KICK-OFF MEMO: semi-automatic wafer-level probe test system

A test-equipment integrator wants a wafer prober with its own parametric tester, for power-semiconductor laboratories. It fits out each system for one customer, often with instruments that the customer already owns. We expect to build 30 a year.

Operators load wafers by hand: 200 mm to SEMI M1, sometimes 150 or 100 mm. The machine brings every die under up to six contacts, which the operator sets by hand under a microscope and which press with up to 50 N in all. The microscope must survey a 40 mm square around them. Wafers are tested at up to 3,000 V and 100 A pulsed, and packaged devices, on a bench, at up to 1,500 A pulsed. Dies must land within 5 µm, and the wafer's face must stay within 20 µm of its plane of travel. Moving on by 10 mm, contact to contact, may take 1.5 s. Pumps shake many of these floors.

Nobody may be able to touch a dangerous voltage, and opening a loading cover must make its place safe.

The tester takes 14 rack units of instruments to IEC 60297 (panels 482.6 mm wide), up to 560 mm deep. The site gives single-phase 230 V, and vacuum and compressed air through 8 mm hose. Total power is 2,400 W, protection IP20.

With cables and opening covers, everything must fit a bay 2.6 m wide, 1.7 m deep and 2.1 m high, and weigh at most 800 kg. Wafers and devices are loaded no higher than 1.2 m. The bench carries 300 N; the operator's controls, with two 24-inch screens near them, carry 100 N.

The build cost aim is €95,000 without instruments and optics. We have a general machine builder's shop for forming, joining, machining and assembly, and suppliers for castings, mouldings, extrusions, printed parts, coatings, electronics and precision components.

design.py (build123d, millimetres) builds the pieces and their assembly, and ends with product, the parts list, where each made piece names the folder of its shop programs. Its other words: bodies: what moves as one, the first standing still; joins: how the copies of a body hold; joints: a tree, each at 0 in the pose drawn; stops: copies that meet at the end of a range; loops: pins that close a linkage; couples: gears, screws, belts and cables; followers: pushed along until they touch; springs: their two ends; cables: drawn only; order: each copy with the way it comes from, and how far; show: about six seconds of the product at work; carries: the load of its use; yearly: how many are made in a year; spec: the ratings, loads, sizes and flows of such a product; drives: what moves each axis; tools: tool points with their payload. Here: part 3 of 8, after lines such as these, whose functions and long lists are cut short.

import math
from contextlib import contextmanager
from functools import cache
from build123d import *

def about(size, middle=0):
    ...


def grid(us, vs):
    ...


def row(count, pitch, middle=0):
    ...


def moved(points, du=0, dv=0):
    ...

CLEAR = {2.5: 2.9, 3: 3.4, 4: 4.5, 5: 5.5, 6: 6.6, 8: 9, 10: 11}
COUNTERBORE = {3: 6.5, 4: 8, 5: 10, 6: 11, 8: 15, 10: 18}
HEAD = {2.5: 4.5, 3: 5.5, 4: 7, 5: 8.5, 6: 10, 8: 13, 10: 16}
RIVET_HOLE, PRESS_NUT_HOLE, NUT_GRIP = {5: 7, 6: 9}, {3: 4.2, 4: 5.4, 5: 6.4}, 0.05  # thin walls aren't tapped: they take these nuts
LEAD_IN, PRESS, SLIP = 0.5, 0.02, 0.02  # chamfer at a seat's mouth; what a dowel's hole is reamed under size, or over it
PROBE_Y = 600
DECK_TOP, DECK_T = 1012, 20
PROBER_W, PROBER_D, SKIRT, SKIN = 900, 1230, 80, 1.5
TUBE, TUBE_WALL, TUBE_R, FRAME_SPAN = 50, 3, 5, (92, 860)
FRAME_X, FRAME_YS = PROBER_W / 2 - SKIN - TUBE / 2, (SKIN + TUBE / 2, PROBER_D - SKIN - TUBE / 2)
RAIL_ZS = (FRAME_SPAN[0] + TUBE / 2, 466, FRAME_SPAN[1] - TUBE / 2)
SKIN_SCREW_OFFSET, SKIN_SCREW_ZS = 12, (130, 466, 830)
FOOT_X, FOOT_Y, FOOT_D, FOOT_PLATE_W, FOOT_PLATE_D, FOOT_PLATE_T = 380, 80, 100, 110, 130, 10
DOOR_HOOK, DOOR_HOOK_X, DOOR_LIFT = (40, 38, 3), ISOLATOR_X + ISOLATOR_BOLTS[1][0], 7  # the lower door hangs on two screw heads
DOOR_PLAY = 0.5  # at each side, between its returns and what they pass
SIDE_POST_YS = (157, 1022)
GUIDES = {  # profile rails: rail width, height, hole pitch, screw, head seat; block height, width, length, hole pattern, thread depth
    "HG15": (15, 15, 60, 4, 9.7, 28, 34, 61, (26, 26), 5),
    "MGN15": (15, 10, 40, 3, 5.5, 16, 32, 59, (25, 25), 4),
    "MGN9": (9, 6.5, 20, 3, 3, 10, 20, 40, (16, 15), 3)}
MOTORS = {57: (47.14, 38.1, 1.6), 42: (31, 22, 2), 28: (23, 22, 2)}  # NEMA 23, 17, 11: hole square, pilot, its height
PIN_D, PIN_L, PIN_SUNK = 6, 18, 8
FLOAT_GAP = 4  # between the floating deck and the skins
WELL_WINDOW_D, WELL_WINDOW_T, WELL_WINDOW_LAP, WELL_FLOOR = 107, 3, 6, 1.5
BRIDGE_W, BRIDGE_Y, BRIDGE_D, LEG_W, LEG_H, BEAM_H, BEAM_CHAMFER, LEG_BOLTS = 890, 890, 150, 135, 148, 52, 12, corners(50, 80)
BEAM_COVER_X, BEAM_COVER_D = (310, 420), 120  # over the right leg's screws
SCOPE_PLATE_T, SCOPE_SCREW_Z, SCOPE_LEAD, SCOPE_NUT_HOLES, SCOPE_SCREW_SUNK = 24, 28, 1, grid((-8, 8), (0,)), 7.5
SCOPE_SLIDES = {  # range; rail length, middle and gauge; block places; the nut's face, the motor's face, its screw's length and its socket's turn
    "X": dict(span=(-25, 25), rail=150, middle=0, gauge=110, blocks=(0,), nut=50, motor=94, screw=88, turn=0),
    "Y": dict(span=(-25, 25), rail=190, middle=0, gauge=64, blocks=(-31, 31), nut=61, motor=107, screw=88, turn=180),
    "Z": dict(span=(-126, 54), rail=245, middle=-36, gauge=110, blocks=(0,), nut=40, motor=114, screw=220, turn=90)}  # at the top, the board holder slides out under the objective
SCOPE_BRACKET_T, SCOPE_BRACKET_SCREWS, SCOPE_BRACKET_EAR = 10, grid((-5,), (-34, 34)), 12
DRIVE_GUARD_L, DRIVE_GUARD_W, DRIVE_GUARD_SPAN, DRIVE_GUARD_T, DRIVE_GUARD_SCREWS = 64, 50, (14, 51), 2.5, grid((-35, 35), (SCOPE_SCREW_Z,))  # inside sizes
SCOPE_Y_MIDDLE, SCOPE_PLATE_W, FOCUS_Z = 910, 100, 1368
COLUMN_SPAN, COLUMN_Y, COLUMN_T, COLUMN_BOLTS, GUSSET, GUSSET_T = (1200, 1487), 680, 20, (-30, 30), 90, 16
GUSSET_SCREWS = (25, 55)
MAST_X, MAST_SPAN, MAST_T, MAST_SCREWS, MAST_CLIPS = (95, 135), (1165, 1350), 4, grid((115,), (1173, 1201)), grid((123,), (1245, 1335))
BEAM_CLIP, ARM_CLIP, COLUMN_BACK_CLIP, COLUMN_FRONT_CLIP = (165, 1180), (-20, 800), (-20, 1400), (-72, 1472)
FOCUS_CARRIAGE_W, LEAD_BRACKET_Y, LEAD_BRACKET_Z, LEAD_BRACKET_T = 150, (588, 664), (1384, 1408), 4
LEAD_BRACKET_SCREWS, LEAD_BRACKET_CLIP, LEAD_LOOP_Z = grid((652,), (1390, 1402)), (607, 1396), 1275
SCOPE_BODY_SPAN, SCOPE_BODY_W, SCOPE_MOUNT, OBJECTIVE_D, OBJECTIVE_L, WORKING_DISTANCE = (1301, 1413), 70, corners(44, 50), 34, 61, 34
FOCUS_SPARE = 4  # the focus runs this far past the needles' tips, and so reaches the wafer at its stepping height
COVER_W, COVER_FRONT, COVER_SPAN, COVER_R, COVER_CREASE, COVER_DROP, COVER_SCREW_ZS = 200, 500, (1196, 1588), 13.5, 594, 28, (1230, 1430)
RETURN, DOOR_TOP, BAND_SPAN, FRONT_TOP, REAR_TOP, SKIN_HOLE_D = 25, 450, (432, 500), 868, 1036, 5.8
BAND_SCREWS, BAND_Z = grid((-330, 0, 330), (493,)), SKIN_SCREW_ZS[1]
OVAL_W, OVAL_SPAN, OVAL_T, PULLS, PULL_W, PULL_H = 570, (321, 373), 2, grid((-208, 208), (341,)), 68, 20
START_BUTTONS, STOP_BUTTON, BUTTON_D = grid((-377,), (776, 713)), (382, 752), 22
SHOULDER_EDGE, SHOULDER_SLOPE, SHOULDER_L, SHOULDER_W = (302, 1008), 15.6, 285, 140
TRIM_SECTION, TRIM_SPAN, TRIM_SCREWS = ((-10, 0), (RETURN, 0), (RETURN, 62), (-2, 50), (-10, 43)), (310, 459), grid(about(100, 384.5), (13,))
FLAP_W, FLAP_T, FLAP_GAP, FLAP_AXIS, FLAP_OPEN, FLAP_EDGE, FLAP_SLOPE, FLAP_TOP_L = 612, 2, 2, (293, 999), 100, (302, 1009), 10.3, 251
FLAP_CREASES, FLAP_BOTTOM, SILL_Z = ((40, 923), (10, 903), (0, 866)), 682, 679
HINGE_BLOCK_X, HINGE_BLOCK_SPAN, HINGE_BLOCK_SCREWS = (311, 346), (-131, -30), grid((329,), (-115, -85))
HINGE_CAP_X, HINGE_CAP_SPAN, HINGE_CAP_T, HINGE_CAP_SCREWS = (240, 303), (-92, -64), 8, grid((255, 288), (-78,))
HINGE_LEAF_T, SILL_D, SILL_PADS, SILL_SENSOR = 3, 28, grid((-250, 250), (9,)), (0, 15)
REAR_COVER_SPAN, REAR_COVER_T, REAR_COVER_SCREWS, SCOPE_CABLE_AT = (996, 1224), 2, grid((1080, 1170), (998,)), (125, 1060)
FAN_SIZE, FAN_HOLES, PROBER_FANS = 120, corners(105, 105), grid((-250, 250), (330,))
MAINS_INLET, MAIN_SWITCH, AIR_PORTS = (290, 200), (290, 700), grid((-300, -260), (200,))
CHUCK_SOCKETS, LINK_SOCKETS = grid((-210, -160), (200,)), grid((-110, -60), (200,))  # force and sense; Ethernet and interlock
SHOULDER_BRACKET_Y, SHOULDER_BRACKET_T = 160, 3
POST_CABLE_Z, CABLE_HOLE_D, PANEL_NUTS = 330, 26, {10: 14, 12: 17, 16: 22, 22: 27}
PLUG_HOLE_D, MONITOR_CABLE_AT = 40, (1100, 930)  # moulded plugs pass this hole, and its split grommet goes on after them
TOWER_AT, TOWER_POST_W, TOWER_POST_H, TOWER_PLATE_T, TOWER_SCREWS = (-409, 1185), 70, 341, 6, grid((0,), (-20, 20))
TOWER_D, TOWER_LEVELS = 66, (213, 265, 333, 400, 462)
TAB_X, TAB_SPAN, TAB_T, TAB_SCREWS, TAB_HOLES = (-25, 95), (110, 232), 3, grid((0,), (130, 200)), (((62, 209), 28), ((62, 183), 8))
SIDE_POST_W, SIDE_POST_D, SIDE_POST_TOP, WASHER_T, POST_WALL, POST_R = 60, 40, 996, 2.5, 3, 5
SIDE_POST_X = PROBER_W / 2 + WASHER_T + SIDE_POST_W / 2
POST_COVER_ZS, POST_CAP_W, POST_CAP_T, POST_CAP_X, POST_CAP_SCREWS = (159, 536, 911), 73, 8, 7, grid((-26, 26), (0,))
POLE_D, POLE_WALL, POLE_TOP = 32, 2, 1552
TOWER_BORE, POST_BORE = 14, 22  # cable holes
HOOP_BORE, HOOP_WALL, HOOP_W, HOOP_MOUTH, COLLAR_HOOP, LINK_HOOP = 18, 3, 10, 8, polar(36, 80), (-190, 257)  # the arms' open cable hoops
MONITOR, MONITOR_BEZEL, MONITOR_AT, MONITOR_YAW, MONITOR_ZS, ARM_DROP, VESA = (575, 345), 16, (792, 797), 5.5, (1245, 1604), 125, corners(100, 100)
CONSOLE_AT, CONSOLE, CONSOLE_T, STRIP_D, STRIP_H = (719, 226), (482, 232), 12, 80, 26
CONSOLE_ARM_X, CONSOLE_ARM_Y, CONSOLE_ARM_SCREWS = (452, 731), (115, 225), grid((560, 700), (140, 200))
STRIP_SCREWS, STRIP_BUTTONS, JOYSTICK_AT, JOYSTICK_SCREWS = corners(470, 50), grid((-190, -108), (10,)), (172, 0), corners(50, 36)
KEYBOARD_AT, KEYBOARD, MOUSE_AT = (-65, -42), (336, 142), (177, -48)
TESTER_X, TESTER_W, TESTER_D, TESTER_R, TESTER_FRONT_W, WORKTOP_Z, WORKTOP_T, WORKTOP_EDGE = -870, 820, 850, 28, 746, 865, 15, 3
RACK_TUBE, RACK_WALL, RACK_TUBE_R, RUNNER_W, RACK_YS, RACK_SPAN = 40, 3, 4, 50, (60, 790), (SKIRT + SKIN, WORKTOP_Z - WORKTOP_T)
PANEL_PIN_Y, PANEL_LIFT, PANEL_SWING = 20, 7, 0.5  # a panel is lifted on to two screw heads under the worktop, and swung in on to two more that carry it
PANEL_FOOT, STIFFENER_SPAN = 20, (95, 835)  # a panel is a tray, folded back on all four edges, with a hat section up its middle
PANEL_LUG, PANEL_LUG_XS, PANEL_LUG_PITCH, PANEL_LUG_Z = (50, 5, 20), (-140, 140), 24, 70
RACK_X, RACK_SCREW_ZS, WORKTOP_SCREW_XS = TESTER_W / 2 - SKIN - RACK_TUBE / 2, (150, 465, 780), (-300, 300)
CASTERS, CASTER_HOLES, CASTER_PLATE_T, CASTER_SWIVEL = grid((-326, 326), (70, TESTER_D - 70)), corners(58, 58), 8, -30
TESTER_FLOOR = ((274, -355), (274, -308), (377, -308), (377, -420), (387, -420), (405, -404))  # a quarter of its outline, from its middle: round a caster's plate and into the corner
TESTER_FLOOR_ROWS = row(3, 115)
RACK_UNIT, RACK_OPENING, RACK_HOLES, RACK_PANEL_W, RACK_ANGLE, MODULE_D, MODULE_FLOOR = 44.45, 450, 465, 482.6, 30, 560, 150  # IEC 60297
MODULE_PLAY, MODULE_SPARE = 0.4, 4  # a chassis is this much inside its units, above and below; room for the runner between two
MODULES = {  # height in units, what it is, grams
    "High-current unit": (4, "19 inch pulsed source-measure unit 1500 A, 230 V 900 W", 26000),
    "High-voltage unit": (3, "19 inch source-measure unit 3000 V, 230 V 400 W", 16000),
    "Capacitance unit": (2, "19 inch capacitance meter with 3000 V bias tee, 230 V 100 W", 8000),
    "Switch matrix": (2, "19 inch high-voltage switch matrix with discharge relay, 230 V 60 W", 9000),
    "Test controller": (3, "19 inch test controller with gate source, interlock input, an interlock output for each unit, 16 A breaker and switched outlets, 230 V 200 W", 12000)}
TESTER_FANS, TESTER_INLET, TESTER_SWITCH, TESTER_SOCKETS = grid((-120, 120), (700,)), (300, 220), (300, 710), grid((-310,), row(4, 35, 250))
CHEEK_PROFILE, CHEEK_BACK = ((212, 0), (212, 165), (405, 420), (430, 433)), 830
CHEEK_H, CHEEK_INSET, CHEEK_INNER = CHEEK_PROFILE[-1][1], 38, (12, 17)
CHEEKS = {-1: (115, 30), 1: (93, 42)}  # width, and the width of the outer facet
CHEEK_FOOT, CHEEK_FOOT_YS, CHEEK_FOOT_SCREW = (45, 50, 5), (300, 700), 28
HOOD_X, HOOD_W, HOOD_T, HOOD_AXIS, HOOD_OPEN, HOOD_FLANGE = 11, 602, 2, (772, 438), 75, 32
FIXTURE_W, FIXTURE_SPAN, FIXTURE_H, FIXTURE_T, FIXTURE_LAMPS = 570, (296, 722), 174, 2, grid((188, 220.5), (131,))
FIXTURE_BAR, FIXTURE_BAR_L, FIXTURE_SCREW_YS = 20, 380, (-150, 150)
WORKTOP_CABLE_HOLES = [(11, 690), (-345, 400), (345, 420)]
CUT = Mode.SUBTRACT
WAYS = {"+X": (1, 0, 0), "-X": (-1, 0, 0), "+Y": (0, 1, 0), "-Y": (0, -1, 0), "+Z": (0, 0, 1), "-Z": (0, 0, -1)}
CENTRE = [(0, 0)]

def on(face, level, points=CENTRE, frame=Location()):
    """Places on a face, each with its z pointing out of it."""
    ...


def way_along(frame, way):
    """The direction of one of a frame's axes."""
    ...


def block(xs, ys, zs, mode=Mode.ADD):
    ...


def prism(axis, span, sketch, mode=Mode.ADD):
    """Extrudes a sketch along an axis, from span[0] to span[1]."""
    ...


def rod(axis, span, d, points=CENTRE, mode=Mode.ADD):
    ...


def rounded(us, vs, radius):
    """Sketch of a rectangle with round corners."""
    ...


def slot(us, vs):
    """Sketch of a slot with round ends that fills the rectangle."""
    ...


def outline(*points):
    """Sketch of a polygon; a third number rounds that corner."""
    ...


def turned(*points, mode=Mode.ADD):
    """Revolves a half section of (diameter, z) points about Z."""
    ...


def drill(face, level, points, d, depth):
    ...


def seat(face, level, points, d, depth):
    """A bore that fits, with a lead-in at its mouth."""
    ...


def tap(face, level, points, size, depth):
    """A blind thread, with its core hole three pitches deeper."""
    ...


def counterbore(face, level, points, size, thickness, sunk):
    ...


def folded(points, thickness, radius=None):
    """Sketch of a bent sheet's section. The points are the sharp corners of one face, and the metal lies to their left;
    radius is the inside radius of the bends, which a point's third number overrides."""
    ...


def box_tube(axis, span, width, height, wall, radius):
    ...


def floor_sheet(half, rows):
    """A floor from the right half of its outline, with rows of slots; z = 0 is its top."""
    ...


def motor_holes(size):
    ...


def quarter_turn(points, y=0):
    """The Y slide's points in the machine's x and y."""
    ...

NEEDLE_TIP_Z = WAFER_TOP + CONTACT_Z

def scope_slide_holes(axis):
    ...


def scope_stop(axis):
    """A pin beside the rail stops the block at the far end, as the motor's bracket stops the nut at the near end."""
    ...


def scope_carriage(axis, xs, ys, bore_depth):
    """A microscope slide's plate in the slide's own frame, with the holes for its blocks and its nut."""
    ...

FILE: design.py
@cache
def make_beam_cover():
    with BuildPart() as part:
        prism("Z", (0, SKIN), rounded(about(BEAM_COVER_X[1] - BEAM_COVER_X[0]), about(BEAM_COVER_D), 3))
    return part.part


@cache
def make_scope_saddle():
    with BuildPart() as part:
        top = scope_carriage("X", -SCOPE_PLATE_W / 2, (-80, 130), 75)
        for size, points in scope_slide_holes("Y").items():
            tap("+Z", top, quarter_turn(points, SCOPE_Y_MIDDLE - BRIDGE_Y), size, 10)
        drill("+Z", top, quarter_turn(scope_stop("Y"), SCOPE_Y_MIDDLE - BRIDGE_Y), PIN_D - PRESS, SCOPE_PLATE_T)
    return part.part


@cache
def make_scope_arm():
    front = COLUMN_Y + COLUMN_T - SCOPE_Y_MIDDLE
    with BuildPart() as part:
        top = scope_carriage("Y", front, about(SCOPE_PLATE_W), 75)
        tap("-X", front, grid(COLUMN_BOLTS, (SCOPE_SCREW_Z,)), 6, 15)
        counterbore("-Z", top - SCOPE_PLATE_T, [(front + s, 0) for s in GUSSET_SCREWS], 5, SCOPE_PLATE_T, 10)
        tap("+Z", top, [(ARM_CLIP[1] - SCOPE_Y_MIDDLE, -ARM_CLIP[0])], 5, 10)
    return part.part


@cache
def make_scope_gusset():
    with BuildPart() as part:
        prism("X", about(GUSSET_T), outline((0, 0), (GUSSET, 0), (GUSSET, 12), (12, GUSSET), (0, GUSSET)))
        tap("-Z", 0, grid((0,), GUSSET_SCREWS), 5, 13)
        tap("-Y", 0, grid((0,), GUSSET_SCREWS), 5, 13)
    return part.part


SCOPE_RISE = GUIDES["MGN15"][5] + SCOPE_PLATE_T
BEAM_TOP = DECK_TOP + LEG_H + BEAM_H
ARM_TOP = BEAM_TOP + 2 * SCOPE_RISE


@cache
def make_scope_column():
    """In the focus slide's frame: x points up, and z = 0 is its front."""
    half = COVER_W / 2 - SKIN
    with BuildPart() as part:
        block([z - FOCUS_Z for z in COLUMN_SPAN], (-half, half), (-COLUMN_T, 0))
        for size, points in scope_slide_holes("Z").items():
            tap("+Z", 0, points, size, 10)
        drill("+Z", 0, scope_stop("Z"), PIN_D - PRESS, COLUMN_T)
        counterbore("+Z", 0, grid((ARM_TOP - SCOPE_PLATE_T / 2 - FOCUS_Z,), COLUMN_BOLTS), 6, COLUMN_T, 7)
        counterbore("+Z", 0, [(ARM_TOP + s - FOCUS_Z, 0) for s in GUSSET_SCREWS], 5, COLUMN_T, 6)
        drill("+Z", 0, [(z - FOCUS_Z, -x) for x, z in (COLUMN_BACK_CLIP, COLUMN_FRONT_CLIP)], 5, COLUMN_T)
        for face in ("+Y", "-Y"):
            tap(face, sum(WAYS[face]) * half, [(z - FOCUS_Z, -COLUMN_T / 2) for z in COVER_SCREW_ZS], 4, 9)
    return part.part


@cache
def make_focus_carriage():
    length = 2 * SCOPE_SLIDES["Z"]["nut"]
    with BuildPart() as part:
        top = scope_carriage("Z", -length / 2, about(FOCUS_CARRIAGE_W), length)
        counterbore("-Z", top - SCOPE_PLATE_T, [(v, u) for u, v in SCOPE_MOUNT], 4, SCOPE_PLATE_T, 6)
        tap("+Y", FOCUS_CARRIAGE_W / 2, [(z - FOCUS_Z, COLUMN_Y - y) for y, z in LEAD_BRACKET_SCREWS], 4, 9)
    return part.part


@cache
def make_cable_mast():
    """y = 0 is the beam's rear face."""
    with BuildPart() as part:
        prism("Y", (0, MAST_T), rounded(MAST_X, MAST_SPAN, 5))
        drill("+Y", MAST_T, MAST_SCREWS, CLEAR[5], MAST_T)
        drill("+Y", MAST_T, MAST_CLIPS, 5, MAST_T)
    return part.part


@cache
def make_lead_bracket():
    """x = 0 is the focus carriage's left side."""
    with BuildPart() as part:
        prism("X", (-LEAD_BRACKET_T, 0), rounded(LEAD_BRACKET_Y, LEAD_BRACKET_Z, 4))
        drill("+X", 0, LEAD_BRACKET_SCREWS, CLEAR[4], LEAD_BRACKET_T)
        drill("+X", 0, [LEAD_BRACKET_CLIP], 5, LEAD_BRACKET_T)
    return part.part


@cache
def make_scope_motor_bracket():
    """x = 0 is the motor's face."""
    axis, top, ear = [(0, SCOPE_SCREW_Z)], SCOPE_SCREW_Z + 22, SCOPE_BRACKET_EAR
    half = [(41, 0), (41, ear), (23, ear, 4.5), (23, top, 3)]
    with BuildPart() as part:
        prism("X", (-SCOPE_BRACKET_T, 0), outline(*half, *((-p[0], *p[1:]) for p in reversed(half))))
        seat("+X", 0, axis, MOTORS[42][1] + 0.05, SCOPE_BRACKET_T)
        counterbore("-X", -SCOPE_BRACKET_T, moved(motor_holes(42), *axis[0]), 3, SCOPE_BRACKET_T, 3.5)
        drill("+Z", ear, SCOPE_BRACKET_SCREWS, CLEAR[4], ear)
    return part.part


@cache
def make_drive_guard():
    """x = 0 is a slide's face. It covers the lead screw and runs over the motor, so that no finger gets between the two."""
    (low, high), t = DRIVE_GUARD_SPAN, DRIVE_GUARD_T
    with BuildPart() as part:
        prism("X", (0, 3), rounded(about(2 * DRIVE_GUARD_SCREWS[1][0] + 14), about(20, SCOPE_SCREW_Z), 3))
        prism("X", (0, DRIVE_GUARD_L), outline((-DRIVE_GUARD_W / 2 - t, low), (DRIVE_GUARD_W / 2 + t, low), (DRIVE_GUARD_W / 2 + t, high + t, 3), (-DRIVE_GUARD_W / 2 - t, high + t, 3)))
        block((0, DRIVE_GUARD_L), about(DRIVE_GUARD_W), (low, high), CUT)
        drill("+X", 3, DRIVE_GUARD_SCREWS, CLEAR[4], 3)
    return part.part


@cache
def make_scope_nut():
    with BuildPart() as part:
        turned((8.06, -11), (10.2, -11), (10.2, 0), (22, 0), (22, 3.5), (8.06, 3.5))
        drill("+Z", 3.5, SCOPE_NUT_HOLES, CLEAR[3], 3.5)
    return part.part


NEEDLE_FOCUS = SCOPE_SLIDES["Z"]["span"][0] + FOCUS_SPARE
OBJECTIVE_SEAT = NEEDLE_TIP_Z + WORKING_DISTANCE + WELL_WINDOW_T / 3 + OBJECTIVE_L - NEEDLE_FOCUS - FOCUS_Z  # glass adds a third of its thickness
SCOPE_BACK, CAMERA_SEAT, LAMP_Z = COLUMN_Y - SCOPE_RISE - PROBE_Y, 78, -40


@cache
def make_microscope():
    with BuildPart() as part:
        prism("Z", [z - FOCUS_Z for z in SCOPE_BODY_SPAN], rounded(about(SCOPE_BODY_W), (-35, SCOPE_BACK), 4))
        rod("Z", (OBJECTIVE_SEAT, 0), OBJECTIVE_D)
        rod("Z", (0, CAMERA_SEAT), 44)
        rod("Z", (0, CAMERA_SEAT + 4), 25.4)  # C-mount
        drill("-Z", OBJECTIVE_SEAT, CENTRE, 26, 7)
        drill("-X", -SCOPE_BODY_W / 2, [(0, LAMP_Z)], 20, 8)
        drill("+Y", SCOPE_BACK, SCOPE_MOUNT, 4, 9)
    return part.part


@cache
def make_objective():
    with BuildPart() as part:
        turned((0, 1 - OBJECTIVE_L), (18, 1 - OBJECTIVE_L), (18, -OBJECTIVE_L), (25, -OBJECTIVE_L), (32, 6 - OBJECTIVE_L), (32, -12), (OBJECTIVE_D, -12), (OBJECTIVE_D, 0), (26, 0), (26, 5), (0, 5))
    return part.part


@cache
def make_camera():
    with BuildPart() as part:
        prism("Z", (0, 42), rounded(about(38), about(38), 3))
        drill("-Z", 0, CENTRE, 25.4, 6)
    return part.part


@cache
def make_lamp():
    with BuildPart() as part:
        turned((0, -6), (20, -6), (20, 0), (30, 0), (30, 35, 3), (0, 35))
    return part.part


COVER_D, COVER_H = COLUMN_Y + COLUMN_T - COVER_FRONT, COVER_SPAN[1] - COVER_SPAN[0]


@cache
def make_scope_cover():
    """The origin is the middle of its lower front edge."""
    half, crease = COVER_W / 2, COVER_CREASE - COVER_FRONT
    with BuildPart() as part:
        prism("Z", (0, COVER_H), folded([(-half, COVER_D), (-half, 0), (half, 0), (half, COVER_D)], SKIN, COVER_R))
        prism("X", about(COVER_W), outline((crease, COVER_H), (COVER_D, COVER_H - COVER_DROP), (COVER_D, COVER_H)), CUT)
        drill("+X", half, [(COVER_D - COLUMN_T / 2, z - COVER_SPAN[0]) for z in COVER_SCREW_ZS], CLEAR[4], COVER_W)
    return part.part


@cache
def make_scope_cover_top():
    inside, crease = COVER_W - 2 * SKIN - 0.1, COVER_CREASE - COVER_FRONT
    with BuildPart() as part:
        prism("X", about(inside), folded([(COVER_D, -COVER_DROP), (crease, 0), (3 * COVER_R, 0)], SKIN))
        prism("Z", (-SKIN, 0), rounded(about(inside), (SKIN + 0.05, crease - 10), COVER_R))
    return part.part


# ---------------------------------------------------------------- Panel fittings
@cache
def make_push_button(d):
    with BuildPart() as part:
        turned((0, -32), (d, -32), (d, 0), (d + 4, 0), (d + 3, 2.5), (d - 3, 2.5), (d - 3, 3.5), (0, 3.5))
    return part.part


@cache
def make_stop_button():
    with BuildPart() as part:
        turned((0, -45), (BUTTON_D, -45), (BUTTON_D, 0), (28, 0), (28, 14), (40, 14), (40, 26, 6), (0, 28))
    return part.part


@cache
def make_stop_guard():
    with BuildPart() as part:
        turned((BUTTON_D + 0.3, 0), (76, 0), (72, 8), (64, 8), (56, 1.5), (BUTTON_D + 0.3, 1.5))
    return part.part


@cache
def make_panel_socket():
    with BuildPart() as part:
        turned((0, -22), (16, -22), (16, 0), (20, 0), (20, 3), (15, 3), (15, 12), (12, 12), (12, 4), (0, 4))
    return part.part


@cache
def make_hose_port():
    with BuildPart() as part:
        turned((8, -22), (16, -22), (16, 0), (20, 0), (20, 5), (14, 5), (14, 12), (8, 12))
    return part.part

@cache
def make_interlock_part(length):
    """A sensor, or the short actuator that it reads."""
    with BuildPart() as part:
        turned((0, -length), (12, -length), (12, 0), (15, 0), (15, 1), (0, 1))
    return part.part


@cache
def make_main_switch():
    with BuildPart() as part:
        turned((0, -45), (BUTTON_D, -45), (BUTTON_D, 0), (48, 0), (48, 4), (34, 4), (34, 10), (0, 10))
        prism("Z", (10, 26), slot(about(40), about(10)))
        drill("+Y", 5, [(12, 18)], 7, 10)  # for a padlock
    return part.part


@cache
def make_mains_inlet():
    with BuildPart() as part:
        turned((0, -40), (BUTTON_D, -40), (BUTTON_D, 0), (32, 0), (32, 6, 2), (20, 6), (20, -12), (0, -12))
    return part.part


@cache
def make_grommet(sheet, hole=CABLE_HOLE_D):
    with BuildPart() as part:
        turned((hole - 4, -sheet - 2), (hole + 1.2, -sheet - 2), (hole + 1.2, -sheet), (hole, -sheet), (hole, 0), (hole + 6, 0), (hole + 6, 2), (hole - 4, 2))
    return part.part


@cache
def make_fan():
    with BuildPart() as part:
        prism("Z", (0, 25), rounded(about(FAN_SIZE), about(FAN_SIZE), 6))
        drill("+Z", 25, CENTRE, FAN_SIZE - 5, 25)
        rod("Z", (0, 24), 44)
        block(about(FAN_SIZE - 2), about(6), (0, 3))
        with Locations((0, 0, 14)), PolarLocations(38, 7):
            Box(35, 24, 1.5, rotation=(35, 0, 0))
        drill("+Z", 25, FAN_HOLES, 4.4, 25)
    return part.part


def fan_grille(y, fans):
    """Slots and screw holes for fans, in a panel whose outer face lies at y and looks to the rear."""
    for x, z in fans:
        for height in row(9, 12):
            prism("Y", (y - SKIN, y), slot(about(2 * round(math.sqrt(56 ** 2 - height ** 2)), x), about(8, z + height)), CUT)
        drill("+Y", y, moved(FAN_HOLES, x, z), CLEAR[4], SKIN)


@cache
def make_rubber_pad():
    with BuildPart() as part:
        rod("Z", (-3, 0), 10)
    return part.part


# ---------------------------------------------------------------- Prober skins
RETURN_SCREW_Y = FRAME_YS[0] - SKIN_SCREW_OFFSET


def wrapped(span, half=PROBER_W / 2, front=0):
    """A front sheet with a return on each side."""
    prism("Z", span, folded([(-half, RETURN), (-half, front), (half, front), (half, RETURN)], SKIN, 2 - front))


@cache
def make_lower_door():
    """It stands on its hooks, and carries the band, whose three screws hold its top. With those out, it is lifted and drawn straight forward."""
    flange = FRAME_SPAN[0] - FOOT_PLATE_T - SKIN
    with BuildPart() as part:
        wrapped((flange + 4, DOOR_TOP), PROBER_W / 2 + DOOR_PLAY)
        prism("X", about(PROBER_W - 10), folded([(0, flange + 10), (0, flange), (12, flange)], SKIN))
        for x, z in PULLS:
            prism("Y", (0, SKIN), rounded(about(PULL_W, x), about(PULL_H, z), 1), CUT)
    return part.part


@cache
def make_door_hook():
    """y = 0 is the door's inner face. It lies on the frame's front rail, over a screw's head."""
    width, depth, thickness = DOOR_HOOK
    with BuildPart() as part:
        prism("Z", (0, thickness), outline((-width / 2, 0), (width / 2, 0), (width / 2, depth, 8), (-width / 2, depth, 8)))
        drill("+Z", thickness, [(0, FRAME_YS[0] - SKIN)], HEAD[6] + 1, thickness)
    return part.part


@cache
def make_oval_strip():
    with BuildPart() as part:
        prism("Y", (-OVAL_T, 0), slot(about(OVAL_W), OVAL_SPAN))
        for x, z in PULLS:
            prism("Y", (-OVAL_T, 0), rounded(about(PULL_W, x), about(PULL_H + 1.5, z), 1), CUT)
    return part.part


@cache
def make_flush_pull():
    grip = OVAL_T + SKIN
    with BuildPart() as part:
        prism("Z", (0, 1), rounded(about(PULL_W + 4), about(PULL_H + 4), 2))
        prism("Z", (-18, 0), rounded(about(PULL_W - 0.2), about(PULL_H - 0.2), 1))
        for side in (-1, 1):  # barbs
            prism("X", about(16), outline(*((side * u, v) for u, v in ((PULL_H / 2 - 0.5, -grip - 0.05), (PULL_H / 2 + 0.5, -grip - 0.05), (PULL_H / 2 - 0.5, -grip - 5)))))
        prism("Z", (-16.5, 1), rounded(about(PULL_W - 3), about(PULL_H - 3), 1), CUT)
    return part.part


@cache
def make_front_panel():
    opening, edge = FLAP_W / 2 + FLAP_GAP, PROBER_W / 2 - 5
    with BuildPart() as part:
        wrapped((DOOR_TOP + DOOR_LIFT + 1, FRONT_TOP - 4))
        block((-opening, opening), (0, SKIN), (SILL_Z - 4, FRONT_TOP), CUT)
        prism("X", about(FLAP_W), folded([(SILL_D, SILL_Z), (0, SILL_Z), (0, SILL_Z - 10)], SKIN))
        for side in (-1, 1):
            prism("X", (side * opening, side * edge), folded([(RETURN, FRONT_TOP), (0, FRONT_TOP), (0, FRONT_TOP - 10)], SKIN))
            drill("+Z", FRONT_TOP, [(side * x, y) for x, y in TRIM_SCREWS], CLEAR[5], SKIN)
        drill("+X", PROBER_W / 2, grid((RETURN_SCREW_Y,), SKIN_SCREW_ZS[1:]), SKIN_HOLE_D, PROBER_W)
        drill("-Y", 0, BAND_SCREWS, PRESS_NUT_HOLE[3], SKIN)
        drill("-Y", 0, START_BUTTONS + [STOP_BUTTON], BUTTON_D + 0.3, SKIN)
        drill("+Z", SILL_Z, [SILL_SENSOR], 12.3, SKIN)
    return part.part


@cache
def make_front_band():
    """Its returns are notched round the front panel's screws."""
    half = PROBER_W / 2 + DOOR_PLAY + SKIN
    with BuildPart() as part:
        wrapped(BAND_SPAN, half, -SKIN)
        prism("X", (-half, half), rounded((RETURN_SCREW_Y - 6, 2 * RETURN), (BAND_Z - 6 - DOOR_LIFT, BAND_Z + 6), 3), CUT)
        drill("-Y", -SKIN, BAND_SCREWS, CLEAR[3], SKIN)
    return part.part


SIDE_SPAN = (RETURN + 1, PROBER_D - RETURN - 1)
SIDE_SCREW_YS = (FRAME_YS[0] + SKIN_SCREW_OFFSET, FRAME_YS[1] - SKIN_SCREW_OFFSET)
SIDE_SCREWS = grid(SIDE_SCREW_YS, SKIN_SCREW_ZS[::2]) + grid((PROBER_D / 2,), RAIL_ZS[::2])
SHOULDER = Pos(0, *SHOULDER_EDGE) * Rot(SHOULDER_SLOPE, 0, 0)
FLAP_TOP = Pos(0, FLAP_EDGE[0] - FLAP_AXIS[0], FLAP_EDGE[1] - FLAP_AXIS[1]) * Rot(FLAP_SLOPE, 0, 0)  # from the flap's axis


def along_slope(frame, y, z=0):
    """The y and z of a point on a sloping frame."""
    return tuple((frame * Pos(0, y, z)).position)[1:]


def side_band(posts):
    with BuildPart() as part:
        prism("X", (0, SKIN), rounded(SIDE_SPAN, BAND_SPAN, 1))
        drill("+X", SKIN, grid(SIDE_SCREW_YS, (BAND_Z,)), SKIN_HOLE_D, SKIN)
        if posts:  # their washers pass through it
            drill("+X", SKIN, grid(SIDE_POST_YS, RAIL_ZS[1:2]), 19, SKIN)
    return part.part


@cache
def make_side_band():
    return side_band(False)


@cache
def make_post_band():
    return side_band(True)


@cache
def side_panel(posts):
    """The right one: its top front edge folds over as the shoulder."""
    under_deck, rear = DECK_TOP - DECK_T - FLOAT_GAP, REAR_COVER_SPAN[0]
    drop = (under_deck - SHOULDER_EDGE[1]) / math.cos(math.radians(SHOULDER_SLOPE))
    with BuildPart() as part:
        prism("X", (-SKIN, 0), outline((SIDE_SPAN[0], SKIRT), (SIDE_SPAN[1], SKIRT), (SIDE_SPAN[1], DECK_TOP - 2), (rear, DECK_TOP - 2), (rear, under_deck), along_slope(SHOULDER, 0, drop), along_slope(SHOULDER, 0, -5),
                                       along_slope(SHOULDER, -SHOULDER_L, -5), along_slope(SHOULDER, -SHOULDER_L, -12), (SIDE_SPAN[0], 912)))
        extrude(SHOULDER * (Plane.XZ * folded([(0, -10), (0, 0), (2 * SKIN + 1 - SHOULDER_W, 0)], SKIN)), SHOULDER_L, dir=way_along(SHOULDER, "-Y"))
        extrude(SHOULDER * Pos(0, -35, 0) * (Plane.XZ * folded([(-100, 0), (-SHOULDER_W, 0), (-SHOULDER_W, -15)], SKIN)), SHOULDER_L - 35, dir=way_along(SHOULDER, "-Y"))
        with Locations(SHOULDER):
            drill("+Z", 0, moved(HINGE_BLOCK_SCREWS, -PROBER_W / 2), CLEAR[4], SKIN)
        drill("+X", 0, SIDE_SCREWS + grid(SIDE_SCREW_YS, (BAND_Z,)) + REAR_COVER_SCREWS, SKIN_HOLE_D, SKIN)
        if posts:
            drill("+X", 0, grid(SIDE_POST_YS, RAIL_ZS), CLEAR[6] + 0.4, SKIN)
            drill("+X", 0, [(SIDE_POST_YS[0], POST_CABLE_Z)], CABLE_HOLE_D, SKIN)
            drill("+X", 0, [MONITOR_CABLE_AT], PLUG_HOLE_D, SKIN)
    return part.part


@cache
def make_shoulder_bracket():
    """It stands on the top rail and props the shoulder; x = 0 is the panel's inner face."""
    slope, reach = math.radians(SHOULDER_SLOPE), SHOULDER_W - 7
    top = SHOULDER_EDGE[1] - (SHOULDER_EDGE[0] - SHOULDER_BRACKET_Y + SHOULDER_BRACKET_T / 2) * math.tan(slope) - SKIN / math.cos(slope) - FRAME_SPAN[1]
    with BuildPart() as part:
        prism("Y", about(SHOULDER_BRACKET_T), outline((0, 0), (0, top - 3), (-3, top), (-reach, top), (-reach, top - 15, 3), (-TUBE, 0)))
    return part.part


def make_right_panel():
    return side_panel(True)


@cache
def make_left_panel():
    with BuildPart() as part:
        add(mirror(side_panel(False), Plane.YZ, mode=Mode.PRIVATE))
    return part.part


@cache
def make_rear_panel():
    half = PROBER_W / 2
    with BuildPart() as part:
        prism("Z", (SKIRT, REAR_TOP - 4), folded([(half, -RETURN), (half, 0), (-half, 0), (-half, -RETURN)], SKIN, 2))
        prism("X", about(PROBER_W - 10), folded([(0, REAR_TOP - 10), (0, REAR_TOP), (-9, REAR_TOP)], SKIN))
        drill("+X", half, grid((-RETURN_SCREW_Y,), SKIN_SCREW_ZS), SKIN_HOLE_D, PROBER_W)
        fan_grille(0, PROBER_FANS)
        drill("+Y", 0, [MAINS_INLET, MAIN_SWITCH], BUTTON_D + 0.3, SKIN)
        drill("+Y", 0, CHUCK_SOCKETS + LINK_SOCKETS + AIR_PORTS, 16.3, SKIN)
    return part.part


@cache
def make_rear_cover():
    """z = 0 is its top."""
    half, (front, back), t = PROBER_W / 2 - SKIN, REAR_COVER_SPAN, REAR_COVER_T
    with BuildPart() as part:
        prism("Y", (front + 5, back), folded([(half, -RETURN), (half, 0), (-half, 0), (-half, -RETURN)], t))
        prism("X", about(2 * half - 12), folded([(front + 12, 0), (front, 0), (front, -20)], t))
        drill("+X", half, moved(REAR_COVER_SCREWS, 0, -DECK_TOP), PRESS_NUT_HOLE[5], 2 * half)
        drill("+Z", 0, moved(TOWER_SCREWS, *TOWER_AT), CLEAR[5], t)
        drill("+Z", 0, [TOWER_AT], TOWER_BORE, t)
        drill("+Z", 0, [SCOPE_CABLE_AT], PLUG_HOLE_D, t)
    return part.part


@cache
def make_shoulder_trim():
    """About its middle, so that it serves both sides."""
    with BuildPart() as part:
        prism("X", about(TRIM_SPAN[1] - TRIM_SPAN[0]), outline(*TRIM_SECTION))
        tap("-Z", 0, sorted({(side * (x - sum(TRIM_SPAN) / 2), y) for x, y in TRIM_SCREWS for side in (-1, 1)}), 5, 11)
    return part.part


@cache
def make_loading_flap():
    """About its axis."""
    half, (y, z) = FLAP_W / 2, FLAP_AXIS
    section = [along_slope(FLAP_TOP, 0), along_slope(FLAP_TOP, -FLAP_TOP_L), *moved([*FLAP_CREASES, (0, FLAP_BOTTOM), (SILL_D, FLAP_BOTTOM)], -y, -z)]
    with BuildPart() as part:
        prism("X", about(FLAP_W), folded(section, FLAP_T))
        drill("-Z", FLAP_BOTTOM - z, moved([SILL_SENSOR], 0, -y), 12.3, FLAP_T)
        with Locations(FLAP_TOP):
            for side in (-1, 1):
                block((side * (half - 5), side * half), (8 - FLAP_TOP_L, -40), (-FLAP_T, 0), CUT)
                drill("+Z", 0, [(side * u, v) for u, v in HINGE_CAP_SCREWS], CLEAR[4], FLAP_T)
        for edge in ([(half, -30), (half, 0), (half - 10, 0)], [(10 - half, 0), (-half, 0), (-half, -30)]):
            extrude(FLAP_TOP * Pos(0, -42, 0) * (Plane.XZ * folded(edge, FLAP_T)), FLAP_TOP_L - 52, dir=way_along(FLAP_TOP, "-Y"))
    return part.part


@cache
def make_hinge_block():
    """In the shoulder's frame; its top stands level."""
    front, back = HINGE_BLOCK_SPAN
    rise, lean = (math.tan(math.radians(SHOULDER_SLOPE)),) * 2
    with BuildPart() as part:
        prism("X", about(HINGE_BLOCK_X[1] - HINGE_BLOCK_X[0]), outline((front, 0), (back, 0), (back, -back * rise, 2), (front + 33 * lean, 33.5, 2)))
        tap("-Z", 0, moved(HINGE_BLOCK_SCREWS, -HINGE_BLOCK_SCREWS[0][0]), 4, 9)
    return part.part


@cache
def make_hinge_cap():
    middle = sum(HINGE_CAP_X) / 2
    with BuildPart() as part:
        prism("Z", (0, HINGE_CAP_T), rounded(about(HINGE_CAP_X[1] - HINGE_CAP_X[0]), HINGE_CAP_SPAN, 3))
        drill("+Z", HINGE_CAP_T, moved(HINGE_CAP_SCREWS, -middle), 4, HINGE_CAP_T)
    return part.part


@cache
def make_hinge_base(side):
    """The fixed half of a torque hinge, about the flap's axis."""
    xs, leaf = (side * (FLAP_W / 2 + 8), side * HINGE_BLOCK_X[1]), Pos(0, -FLAP_AXIS[0], -FLAP_AXIS[1]) * SHOULDER
    with BuildPart() as part:
        with Locations(leaf):
            block(xs, (-125, -8), (-SKIN - HINGE_LEAF_T, -SKIN))
            drill("+Z", -SKIN, [(side * x, y) for x, y in HINGE_BLOCK_SCREWS], CLEAR[4], HINGE_LEAF_T)
        rod("X", (side * (FLAP_W / 2 + 2.1), xs[1]), 9)
        rod("X", (side * (FLAP_W / 2), xs[1] - side * 4), 5.04, mode=CUT)
    return part.part


@cache
def make_hinge_leaf(side):
    xs = (side * HINGE_CAP_X[0], side * (FLAP_W / 2 - 6))
    with BuildPart() as part:
        with Locations(FLAP_TOP):
            block(xs, (HINGE_CAP_SPAN[0], -8), (-FLAP_T - HINGE_LEAF_T, -FLAP_T))
            drill("+Z", -FLAP_T, [(side * x, y) for x, y in HINGE_CAP_SCREWS], CLEAR[4], HINGE_LEAF_T)
        rod("X", (xs[0], side * (FLAP_W / 2 + 2)), 9)
        rod("X", (xs[1], side * (HINGE_BLOCK_X[1] - 4.1)), 5)
    return part.part


# ---------------------------------------------------------------- Light tower, side posts, monitors and console
@cache
def make_tower_post():
    with BuildPart() as part:
        box_tube("Z", (0, TOWER_POST_H), TOWER_POST_W, TOWER_POST_W, POST_WALL, POST_R)
        drill("+Y", TOWER_POST_W / 2, TAB_SCREWS, RIVET_HOLE[5], POST_WALL)
    return part.part


@cache
def make_tower_plate():
    with BuildPart() as part:
        prism("Z", (0, TOWER_PLATE_T), rounded(about(TOWER_POST_W - 6.1), about(TOWER_POST_W - 6.1), 2))
        drill("+Z", TOWER_PLATE_T, CENTRE, TOWER_BORE, TOWER_PLATE_T)
        drill("+Z", TOWER_PLATE_T, TOWER_SCREWS, 5, TOWER_PLATE_T)
    return part.part


@cache
def make_cable_tab():
    with BuildPart() as part:
        prism("Y", (0, TAB_T), rounded(TAB_X, TAB_SPAN, 3))
        drill("+Y", TAB_T, TAB_SCREWS, CLEAR[5], TAB_T)
        for at, d in TAB_HOLES:
            drill("+Y", TAB_T, [at], d, TAB_T)
    return part.part


@cache
def make_tower_stem():
    with BuildPart() as part:
        turned((12, 0), (54, 0), (54, 4), (24, 4), (18, 12), (18, TOWER_LEVELS[0]), (TOWER_D - 4, TOWER_LEVELS[0], 3), (TOWER_D - 4, TOWER_LEVELS[1]), (0, TOWER_LEVELS[1]), (0, TOWER_LEVELS[0]), (12, TOWER_LEVELS[0]))
        drill("+Z", 4, TOWER_SCREWS, CLEAR[5], 4)
    return part.part


@cache
def make_tower_lens(level):
    with BuildPart() as part:
        rod("Z", TOWER_LEVELS[level:level + 2], TOWER_D)
        chamfer(part.edges().filter_by(GeomType.CIRCLE), 1.5)
    return part.part


@cache
def make_tower_cap():
    with BuildPart() as part:
        turned((0, 0), (TOWER_D - 3, 0), (TOWER_D - 3, 5, 3), (0, 5))
    return part.part


@cache
def make_side_post():
    with BuildPart() as part:
        box_tube("Z", (0, SIDE_POST_TOP - SKIRT), SIDE_POST_W, SIDE_POST_D, POST_WALL, POST_R)
        drill("+X", SIDE_POST_W / 2, grid((0,), [z - SKIRT for z in RAIL_ZS]), CLEAR[6], SIDE_POST_W)
        drill("+X", SIDE_POST_W / 2, grid((0,), [z - SKIRT for z in RAIL_ZS]), COUNTERBORE[6], POST_WALL)  # the screws bear on the inner wall
        drill("-X", -SIDE_POST_W / 2, [(0, POST_CABLE_Z - SKIRT)], 24, POST_WALL)
        drill("-Y", -SIDE_POST_D / 2, grid((0,), [z - SKIRT for z in POST_COVER_ZS]), 3, POST_WALL)
    return part.part


@cache
def make_post_plug():
    """It closes the post's foot."""
    with BuildPart() as part:
        prism("Z", (-3, 0), rounded(about(SIDE_POST_W), about(SIDE_POST_D), POST_R))
        prism("Z", (0, 10), rounded(about(SIDE_POST_W - 2 * POST_WALL + 0.2), about(SIDE_POST_D - 2 * POST_WALL + 0.2), POST_R - POST_WALL))
    return part.part


@cache
def make_post_cover():
    (left, right), half = about(POST_CAP_W, POST_CAP_X), SIDE_POST_D / 2 + SKIN
    with BuildPart() as part:
        prism("Z", (0, SIDE_POST_TOP - SKIRT), folded([(left, -half), (right, -half), (right, half), (right - 20, half)], SKIN))
        drill("-Y", -half, grid((0,), [z - SKIRT for z in POST_COVER_ZS]), CLEAR[3], SKIN)
    return part.part


def post_plate(screw_d):
    with BuildPart() as part:
        prism("Z", (0, POST_CAP_T), rounded(about(POST_CAP_W), about(SIDE_POST_D + 2 * SKIN + 6), 3))
        drill("+Z", POST_CAP_T, CENTRE, POST_BORE, POST_CAP_T)
        drill("+Z", POST_CAP_T, POST_CAP_SCREWS, screw_d, POST_CAP_T)
    return part.part


@cache
def make_post_cap():
    return post_plate(6)


@cache
def make_liner(hole, tight, free):
    """A cable bush: tight in one plate, and free in the next."""
    with BuildPart() as part:
        turned((hole - 2.5, 0), (hole - 1, 0), (hole + 0.2, 1), (hole + 0.2, tight - 1), (hole - 0.2, tight), (hole - 0.2, tight + free), (hole - 2.5, tight + free))
    return part.part


@cache
def make_pole_foot():
    return post_plate(CLEAR[6])


POLE_BASE = SIDE_POST_TOP + 2 * POST_CAP_T
POLE_AT = (SIDE_POST_X + POST_CAP_X, SIDE_POST_YS[1])


@cache
def make_monitor_pole():
    with BuildPart() as part:
        rod("Z", (0, POLE_TOP - POLE_BASE), POLE_D)
        rod("Z", (0, POLE_TOP - POLE_BASE), POLE_D - 2 * POLE_WALL, mode=CUT)
    return part.part


@cache
def make_pole_plug():
    with BuildPart() as part:
        grip = POLE_D - 2 * POLE_WALL + 0.5
        turned((0, -12), (grip - 2, -12), (grip, -10), (grip, 0), (POLE_D, 0), (POLE_D, 3, 1.5), (0, 3))
    return part.part


@cache
def make_monitor():
    width, height = MONITOR
    with BuildPart() as part:
        prism("Y", (0, 18), rounded(about(width), about(height), 4))
        prism("Y", (18, 40), rounded(about(340), about(200), 30))
        block(about(width - 2 * MONITOR_BEZEL), (0, 5), about(height - 2 * MONITOR_BEZEL), CUT)
        drill("+Y", 40, VESA, 4, 10)
    return part.part


@cache
def make_monitor_screen():
    with BuildPart() as part:
        block(about(MONITOR[0] - 2 * MONITOR_BEZEL), (3, 5), about(MONITOR[1] - 2 * MONITOR_BEZEL))
    return part.part


POLE_FROM_MONITOR = tuple((Rot(0, 0, -MONITOR_YAW) * Pos(POLE_AT[0] - MONITOR_AT[0], POLE_AT[1] - MONITOR_AT[1], 0)).position)[:2]


def arm_hoops():
    """Behind the collar and under the first link; the leads run along z, and x points out of the mouth."""
    behind = moved([POLE_FROM_MONITOR], *COLLAR_HOOP)[0]
    return [Pos(*behind, HOOP_W / 2 - ARM_DROP - 22), on("+X", LINK_HOOP[0], [(LINK_HOOP[1], -ARM_DROP - 18 - HOOP_BORE / 2 - 2)])[0]]


@cache
def make_monitor_arm():
    """In the monitor's frame: collar, two links, riser and VESA 100 plate. The leads are laid into its hoops from the side."""
    pole, elbow, riser = POLE_FROM_MONITOR, (-90, 262), (0, 90)
    with BuildPart() as part:
        rod("Z", about(44, -ARM_DROP), 50, [pole, elbow])
        for a, b in ((pole, elbow), (elbow, riser)):
            with BuildSketch(Plane.XY.offset(-ARM_DROP - 18)):
                SlotCenterPoint(((a[0] + b[0]) / 2, (a[1] + b[1]) / 2), b, 28)
            extrude(amount=36)
        rod("Z", (-ARM_DROP - 22, 22), 36, [riser])
        block(about(36), (44, riser[1]), about(36))
        prism("Y", (40, 44), rounded(about(120), about(120), 8))
        for hoop in arm_hoops():
            with Locations(hoop):
                rod("Z", about(HOOP_W), HOOP_BORE + 2 * HOOP_WALL)
                rod("Z", about(HOOP_W), HOOP_BORE, mode=CUT)
                block((0, HOOP_BORE), about(HOOP_MOUTH), about(HOOP_W), CUT)
        rod("Z", about(44, -ARM_DROP), POLE_D + 0.1, [pole], CUT)
        drill("+Y", pole[1] + 25, [(pole[0], -ARM_DROP)], 8, 25)
        drill("+Y", 44, VESA, CLEAR[4], 4)
    return part.part


CONSOLE_POST = (SIDE_POST_X + POST_CAP_X, SIDE_POST_YS[0])
STRIP_Y = (CONSOLE[1] - STRIP_D) / 2


@cache
def make_console_arm():
    with BuildPart() as part:
        prism("Z", (0, POST_CAP_T), rounded(CONSOLE_ARM_X, CONSOLE_ARM_Y, 5))
        drill("+Z", POST_CAP_T, moved(POST_CAP_SCREWS, *CONSOLE_POST), CLEAR[6], POST_CAP_T)
        drill("+Z", POST_CAP_T, [CONSOLE_POST], POST_BORE, POST_CAP_T)
        drill("+Z", POST_CAP_T, CONSOLE_ARM_SCREWS, CLEAR[5], POST_CAP_T)
    return part.part


@cache
def make_console_tray():
    """A channel underneath leads the cables from the post to the button strip, and clears the arm's screw."""
    x, y = moved([CONSOLE_POST], -CONSOLE_AT[0], -CONSOLE_AT[1])[0]
    with BuildPart() as part:
        prism("Z", (0, CONSOLE_T), rounded(about(CONSOLE[0]), about(CONSOLE[1]), 4))
        prism("Z", (0, 9), rounded((x - 7, x + 33), (y - 13, STRIP_Y + 13), 6.5), CUT)
        drill("+Z", CONSOLE_T, [(x + 20, STRIP_Y)], 20, CONSOLE_T)
        tap("-Z", 0, moved(CONSOLE_ARM_SCREWS, -CONSOLE_AT[0], -CONSOLE_AT[1]), 5, 7)
        drill("+Z", CONSOLE_T, moved(STRIP_SCREWS, 0, STRIP_Y), CLEAR[4], CONSOLE_T)
    return part.part


@cache
def make_button_strip():
    with BuildPart() as part:
        prism("Z", (0, STRIP_H), rounded(about(CONSOLE[0]), about(STRIP_D), 4))
        prism("Z", (0, STRIP_H - 3), rounded(about(CONSOLE[0] - 24), about(STRIP_D - 10), 8.5), CUT)
        tap("-Z", 0, STRIP_SCREWS, 4, 10)
        drill("+Z", STRIP_H, STRIP_BUTTONS, 16.3, 3)
        drill("+Z", STRIP_H, [JOYSTICK_AT], 32, 3)
        drill("+Z", STRIP_H, moved(JOYSTICK_SCREWS, *JOYSTICK_AT), CLEAR[3], 3)
    return part.part


@cache
def make_short_button():
    with BuildPart() as part:
        turned((0, -18), (16, -18), (16, 0), (19, 0), (18, 2), (0, 2))
    return part.part


@cache
def make_joystick():
    with BuildPart() as part:
        prism("Z", (-22, -3), rounded(about(60), about(46), 4))
        turned((0, -3), (30, -3), (30, 2), (14, 10), (11, 18), (13, 34), (16, 52), (16, 58, 4), (0, 58))
        drill("+Z", -3, JOYSTICK_SCREWS, 3, 8)
    return part.part


@cache
def make_keyboard():
    width, depth = KEYBOARD
    with BuildPart() as part:
        prism("Z", (0, 10), rounded(about(width), about(depth), 6))
        with Locations((0, 0, 11)), GridLocations(19, 20, 17, 6):
            Box(17, 17.5, 2)
    return part.part


@cache
def make_mouse():
    with BuildPart() as part:
        for z, width, length, y in ((0, 58, 104, 0), (12, 62, 108, 0), (24, 52, 88, -4), (32, 22, 38, -10)):
            with BuildSketch(Plane.XY.offset(z)), Locations((0, y)):
                Ellipse(width / 2, length / 2)
        loft()
    return part.part


# ---------------------------------------------------------------- Tester cabinet
@cache
def make_rack_upright():
    with BuildPart() as part:
        box_tube("Z", (0, RACK_SPAN[1] - RACK_SPAN[0]), RACK_TUBE, RACK_TUBE, RACK_WALL, RACK_TUBE_R)
        drill("+X", RACK_TUBE / 2, [(0, z - RACK_SPAN[0]) for z in RACK_SCREW_ZS], RIVET_HOLE[5], RACK_WALL)
    return part.part


RACK_INSIDE = RACK_YS[1] - RACK_YS[0] - RACK_TUBE


@cache
def make_rack_side_rail():
    with BuildPart() as part:
        box_tube("Y", about(RACK_INSIDE), RACK_TUBE, RACK_TUBE, RACK_WALL, RACK_TUBE_R)
    return part.part


@cache
def make_rack_cross_rail():
    with BuildPart() as part:
        box_tube("X", about(2 * RACK_X - RACK_TUBE), RACK_TUBE, RACK_TUBE, RACK_WALL, RACK_TUBE_R)
        drill("+Z", RACK_TUBE / 2, grid(WORKTOP_SCREW_XS, (0,)), CLEAR[6], RACK_TUBE)
        drill("-Z", -RACK_TUBE / 2, grid(WORKTOP_SCREW_XS, (0,)), COUNTERBORE[6], RACK_WALL)  # the screws bear on the upper wall
    return part.part


def module_floors():
    units = [height for height, _, _ in MODULES.values()]
    return [MODULE_FLOOR + RACK_UNIT * sum(units[:k]) + MODULE_SPARE * k for k in range(len(units))]


def module_screw_zs(units):
    return 6.35, units * RACK_UNIT - 6.35


def angle_bar(axis, span, wide, high):
    prism(axis, span, outline((0, 0), (wide, 0), (wide, RACK_WALL), (RACK_WALL, RACK_WALL), (RACK_WALL, high), (0, high)))


POST_SLOT_AT = RACK_OPENING / 2 + RACK_ANGLE - RACK_HOLES / 2


@cache
def make_rack_post():
    """An angle with its corner on the axis; it is slotted in both legs, so that it serves left and right, and takes panels and runners at any height."""
    length = RACK_SPAN[1] - RACK_SPAN[0] - 2 * RACK_TUBE
    with BuildPart() as part:
        angle_bar("Z", (0, length), RACK_ANGLE, RACK_ANGLE)
        for axis in ("X", "Y"):
            prism(axis, (0, RACK_WALL), slot(about(CLEAR[5], POST_SLOT_AT), (5, length - 5)), CUT)
    return part.part


RUNNER_L = RACK_INSIDE + 2 * RACK_TUBE - 2 * RACK_WALL - 10
RUNNER_SCREWS = grid(about(RACK_INSIDE + 2 * RACK_TUBE - 2 * POST_SLOT_AT), (RACK_ANGLE / 2,))


@cache
def make_module_runner():
    with BuildPart() as part:
        angle_bar("Y", about(RUNNER_L), RUNNER_W, RACK_ANGLE)
        drill("-X", 0, RUNNER_SCREWS, CLEAR[5], RACK_WALL)
    return part.part


@cache
def make_module(units):
    height = units * RACK_UNIT - MODULE_PLAY
    with BuildPart() as part:
        block(about(RACK_PANEL_W), (-3, 0), (MODULE_PLAY, height))
        block(about(RACK_OPENING - 10), (0, MODULE_D), (MODULE_PLAY, height))
        block(about(160, -100), (-3, -2), (15, height - 15), CUT)  # display
        drill("-Y", -3, grid(about(RACK_HOLES), module_screw_zs(units)), CLEAR[6], 3)
    return part.part


@cache
def make_caster_plate():
    with BuildPart() as part:
        prism("Z", (0, CASTER_PLATE_T), rounded(about(100), about(90), 5))
        drill("+Z", CASTER_PLATE_T, CASTER_HOLES, 6, CASTER_PLATE_T)
    return part.part


CASTER_H, CASTER_WHEEL_AT, CASTER_WHEEL_D = RACK_SPAN[0] - CASTER_PLATE_T, 46, 50


@cache
def make_tester_floor():
    """About its middle; the caster plates close the notches."""
    with BuildPart() as part:
        floor_sheet([*TESTER_FLOOR, *((u, -v) for u, v in reversed(TESTER_FLOOR))], TESTER_FLOOR_ROWS)
    return part.part


@cache
def make_caster_body():
    with BuildPart() as part:
        prism("Z", (CASTER_H - 4, CASTER_H), rounded(about(73), about(73), 6))
        rod("Z", (CASTER_H - 14, CASTER_H - 4), 56)
        with Locations(Rot(0, 0, CASTER_SWIVEL)):
            rod("Z", (6, 28), 68, [(-12, 0)])
            extrude(Rot(0, 0, CASTER_SWIVEL) * (Plane.XZ * outline((14, 6), (58, 12, 8), (58, 40), (24, CASTER_H - 14), (-26, CASTER_H - 14), (-26, 45), (14, 45))), 18, both=True)
            rod("Y", about(25), CASTER_WHEEL_D + 4, [(CASTER_WHEEL_AT, CASTER_WHEEL_D / 2 + 1)], CUT)
            rod("Z", (0, 45), 16, [(-12, 0)], CUT)
        drill("+Z", CASTER_H, CASTER_HOLES, CLEAR[6], 4)
    return part.part


@cache
def make_caster_wheel():
    with BuildPart() as part:
        rod("Y", about(25), CASTER_WHEEL_D, [(CASTER_WHEEL_AT, CASTER_WHEEL_D / 2 + 1)])
        fillet(part.edges().filter_by(GeomType.CIRCLE), 3)
    return part.part


@cache
def make_caster_jack():
    with BuildPart() as part:
        for span, d in (((0, 6), 46), ((6, 45), 16), ((28, 40), 50)):
            rod("Z", span, d, [(-12, 0)])
    return part.part


@cache
def make_tester_side():
    """x = 0 is its outer face and y = 0 its middle; it wraps both corners."""
    half, seam, inside = TESTER_D / 2, TESTER_FRONT_W / 2 + 1 - TESTER_W / 2, TESTER_R - SKIN
    with BuildPart() as part:
        prism("Z", (SKIRT, WORKTOP_Z - WORKTOP_T - 0.5), folded([(seam, -half), (0, -half), (0, half), (seam, half)], SKIN, inside))
        drill("+X", 0, grid([y - half for y in RACK_YS], RACK_SCREW_ZS), SKIN_HOLE_D, SKIN)
    return part.part


def lug_screws(which):
    """Of a lug's two screws, the inner one (-1) carries the panel on its head and the outer one (1) locks it."""
    return [(x + math.copysign(PANEL_LUG_PITCH / 2, x) * which, PANEL_LUG_Z) for x in PANEL_LUG_XS]


def tester_panel():
    """Its outer face lies at y = 0; one flange lies under the worktop, and one under the frame with a lip against the lugs."""
    top, reach, half, flanges = WORKTOP_Z - WORKTOP_T - 0.5, RACK_YS[0] - SKIN, TESTER_FRONT_W / 2, about(2 * RACK_X - RACK_TUBE - 4)
    prism("Z", (SKIRT + 4, top - 4), folded([(-half, RETURN), (-half, 0), (half, 0), (half, RETURN)], SKIN))
    prism("X", flanges, folded([(PANEL_PIN_Y + 12, top), (0, top), (0, top - 10)], SKIN))
    prism("X", flanges, folded([(0, SKIRT + 10), (0, SKIRT), (PANEL_FOOT, SKIRT)], SKIN))
    prism("X", about(540), folded([(0, SKIRT + 10), (0, SKIRT), (reach, SKIRT), (reach, SKIRT - PANEL_LUG[2])], SKIN))
    drill("+Z", top, grid(WORKTOP_SCREW_XS, (PANEL_PIN_Y,)), HEAD[5] + 1, SKIN)
    drill("-Y", reach, lug_screws(-1), HEAD[5] + 1, SKIN)
    drill("-Y", reach, lug_screws(1), SKIN_HOLE_D, SKIN)


@cache
def make_panel_lug():
    """It hangs under a cross rail: z = 0 is its top and y = 0 its front."""
    width, thickness, height = PANEL_LUG
    with BuildPart() as part:
        block(about(width), (0, thickness), (-height, 0))
        drill("-Y", 0, grid(about(PANEL_LUG_PITCH), (PANEL_LUG_Z - RACK_SPAN[0],)), 5, thickness)
    return part.part


@cache
def make_tester_front():
    with BuildPart() as part:
        tester_panel()
    return part.part


@cache
def make_tester_back():
    with BuildPart() as part:
        tester_panel()
        fan_grille(SKIN, TESTER_FANS)
        drill("-Y", 0, [TESTER_INLET, TESTER_SWITCH], BUTTON_D + 0.3, SKIN)
        drill("-Y", 0, TESTER_SOCKETS, 16.3, SKIN)
    return part.part


def cheek_inner_x(side):
    return side * (TESTER_W / 2 - CHEEKS[side][0])


def cheek_foot_screws():
    return [(cheek_inner_x(side) + side * (SKIN + CHEEK_FOOT_SCREW), y) for side in CHEEKS for y in CHEEK_FOOT_YS]


FIXTURE_Y, FIXTURE_BAR_XS = sum(FIXTURE_SPAN) / 2, about(FIXTURE_W - 2 * FIXTURE_T - FIXTURE_BAR, HOOD_X)
FIXTURE_BAR_SCREWS = grid((0,), (-120, 120))


def fixture_bar_screws():
    return [p for x in FIXTURE_BAR_XS for p in moved(FIXTURE_BAR_SCREWS, x, FIXTURE_Y)]


def panel_pins():
    return grid(WORKTOP_SCREW_XS, (PANEL_PIN_Y, TESTER_D - PANEL_PIN_Y))

@cache
def make_earth_bar():
    with BuildPart() as part:
        block(about(12), about(110), (0, 10))
        drill("+Z", 10, grid((0,), row(10, 10)), 4, 3)
    return part.part


@cache
def make_worktop():
    """z = 0 is its top."""
    with BuildPart() as part:
        prism("Z", (-WORKTOP_T, 0), rounded(about(TESTER_W), (0, TESTER_D), TESTER_R))
        fillet(part.edges().group_by(Axis.Z)[-1], WORKTOP_EDGE)
        tap("-Z", -WORKTOP_T, grid(WORKTOP_SCREW_XS, RACK_YS), 6, 9.5)
        tap("-Z", -WORKTOP_T, panel_pins(), 5, 9)
        drill("+Z", 0, cheek_foot_screws() + fixture_bar_screws(), CLEAR[5], WORKTOP_T)
        drill("+Z", 0, WORKTOP_CABLE_HOLES, 40, WORKTOP_T)
    return part.part


# ---------------------------------------------------------------- Cheeks and rear wall
def inset_profile(inset):
    """The cheek's front and top outline, moved inward; with each edge's direction and the tangent of half the turn at each corner."""
    points = [Vector(*p) for p in (*CHEEK_PROFILE, (CHEEK_BACK, CHEEK_H))]
    ways = [(b - a).normalized() for a, b in zip(points, points[1:])]
    halves = [0, *(math.tan(math.radians(a.get_angle(b)) / 2) for a, b in zip(ways, ways[1:])), 0]
    inside = [p + (Vector(w.Y, -w.X) + w * half) * inset for p, w, half in zip(points, ways + ways[-1:], halves)]
    return inside, ways, halves
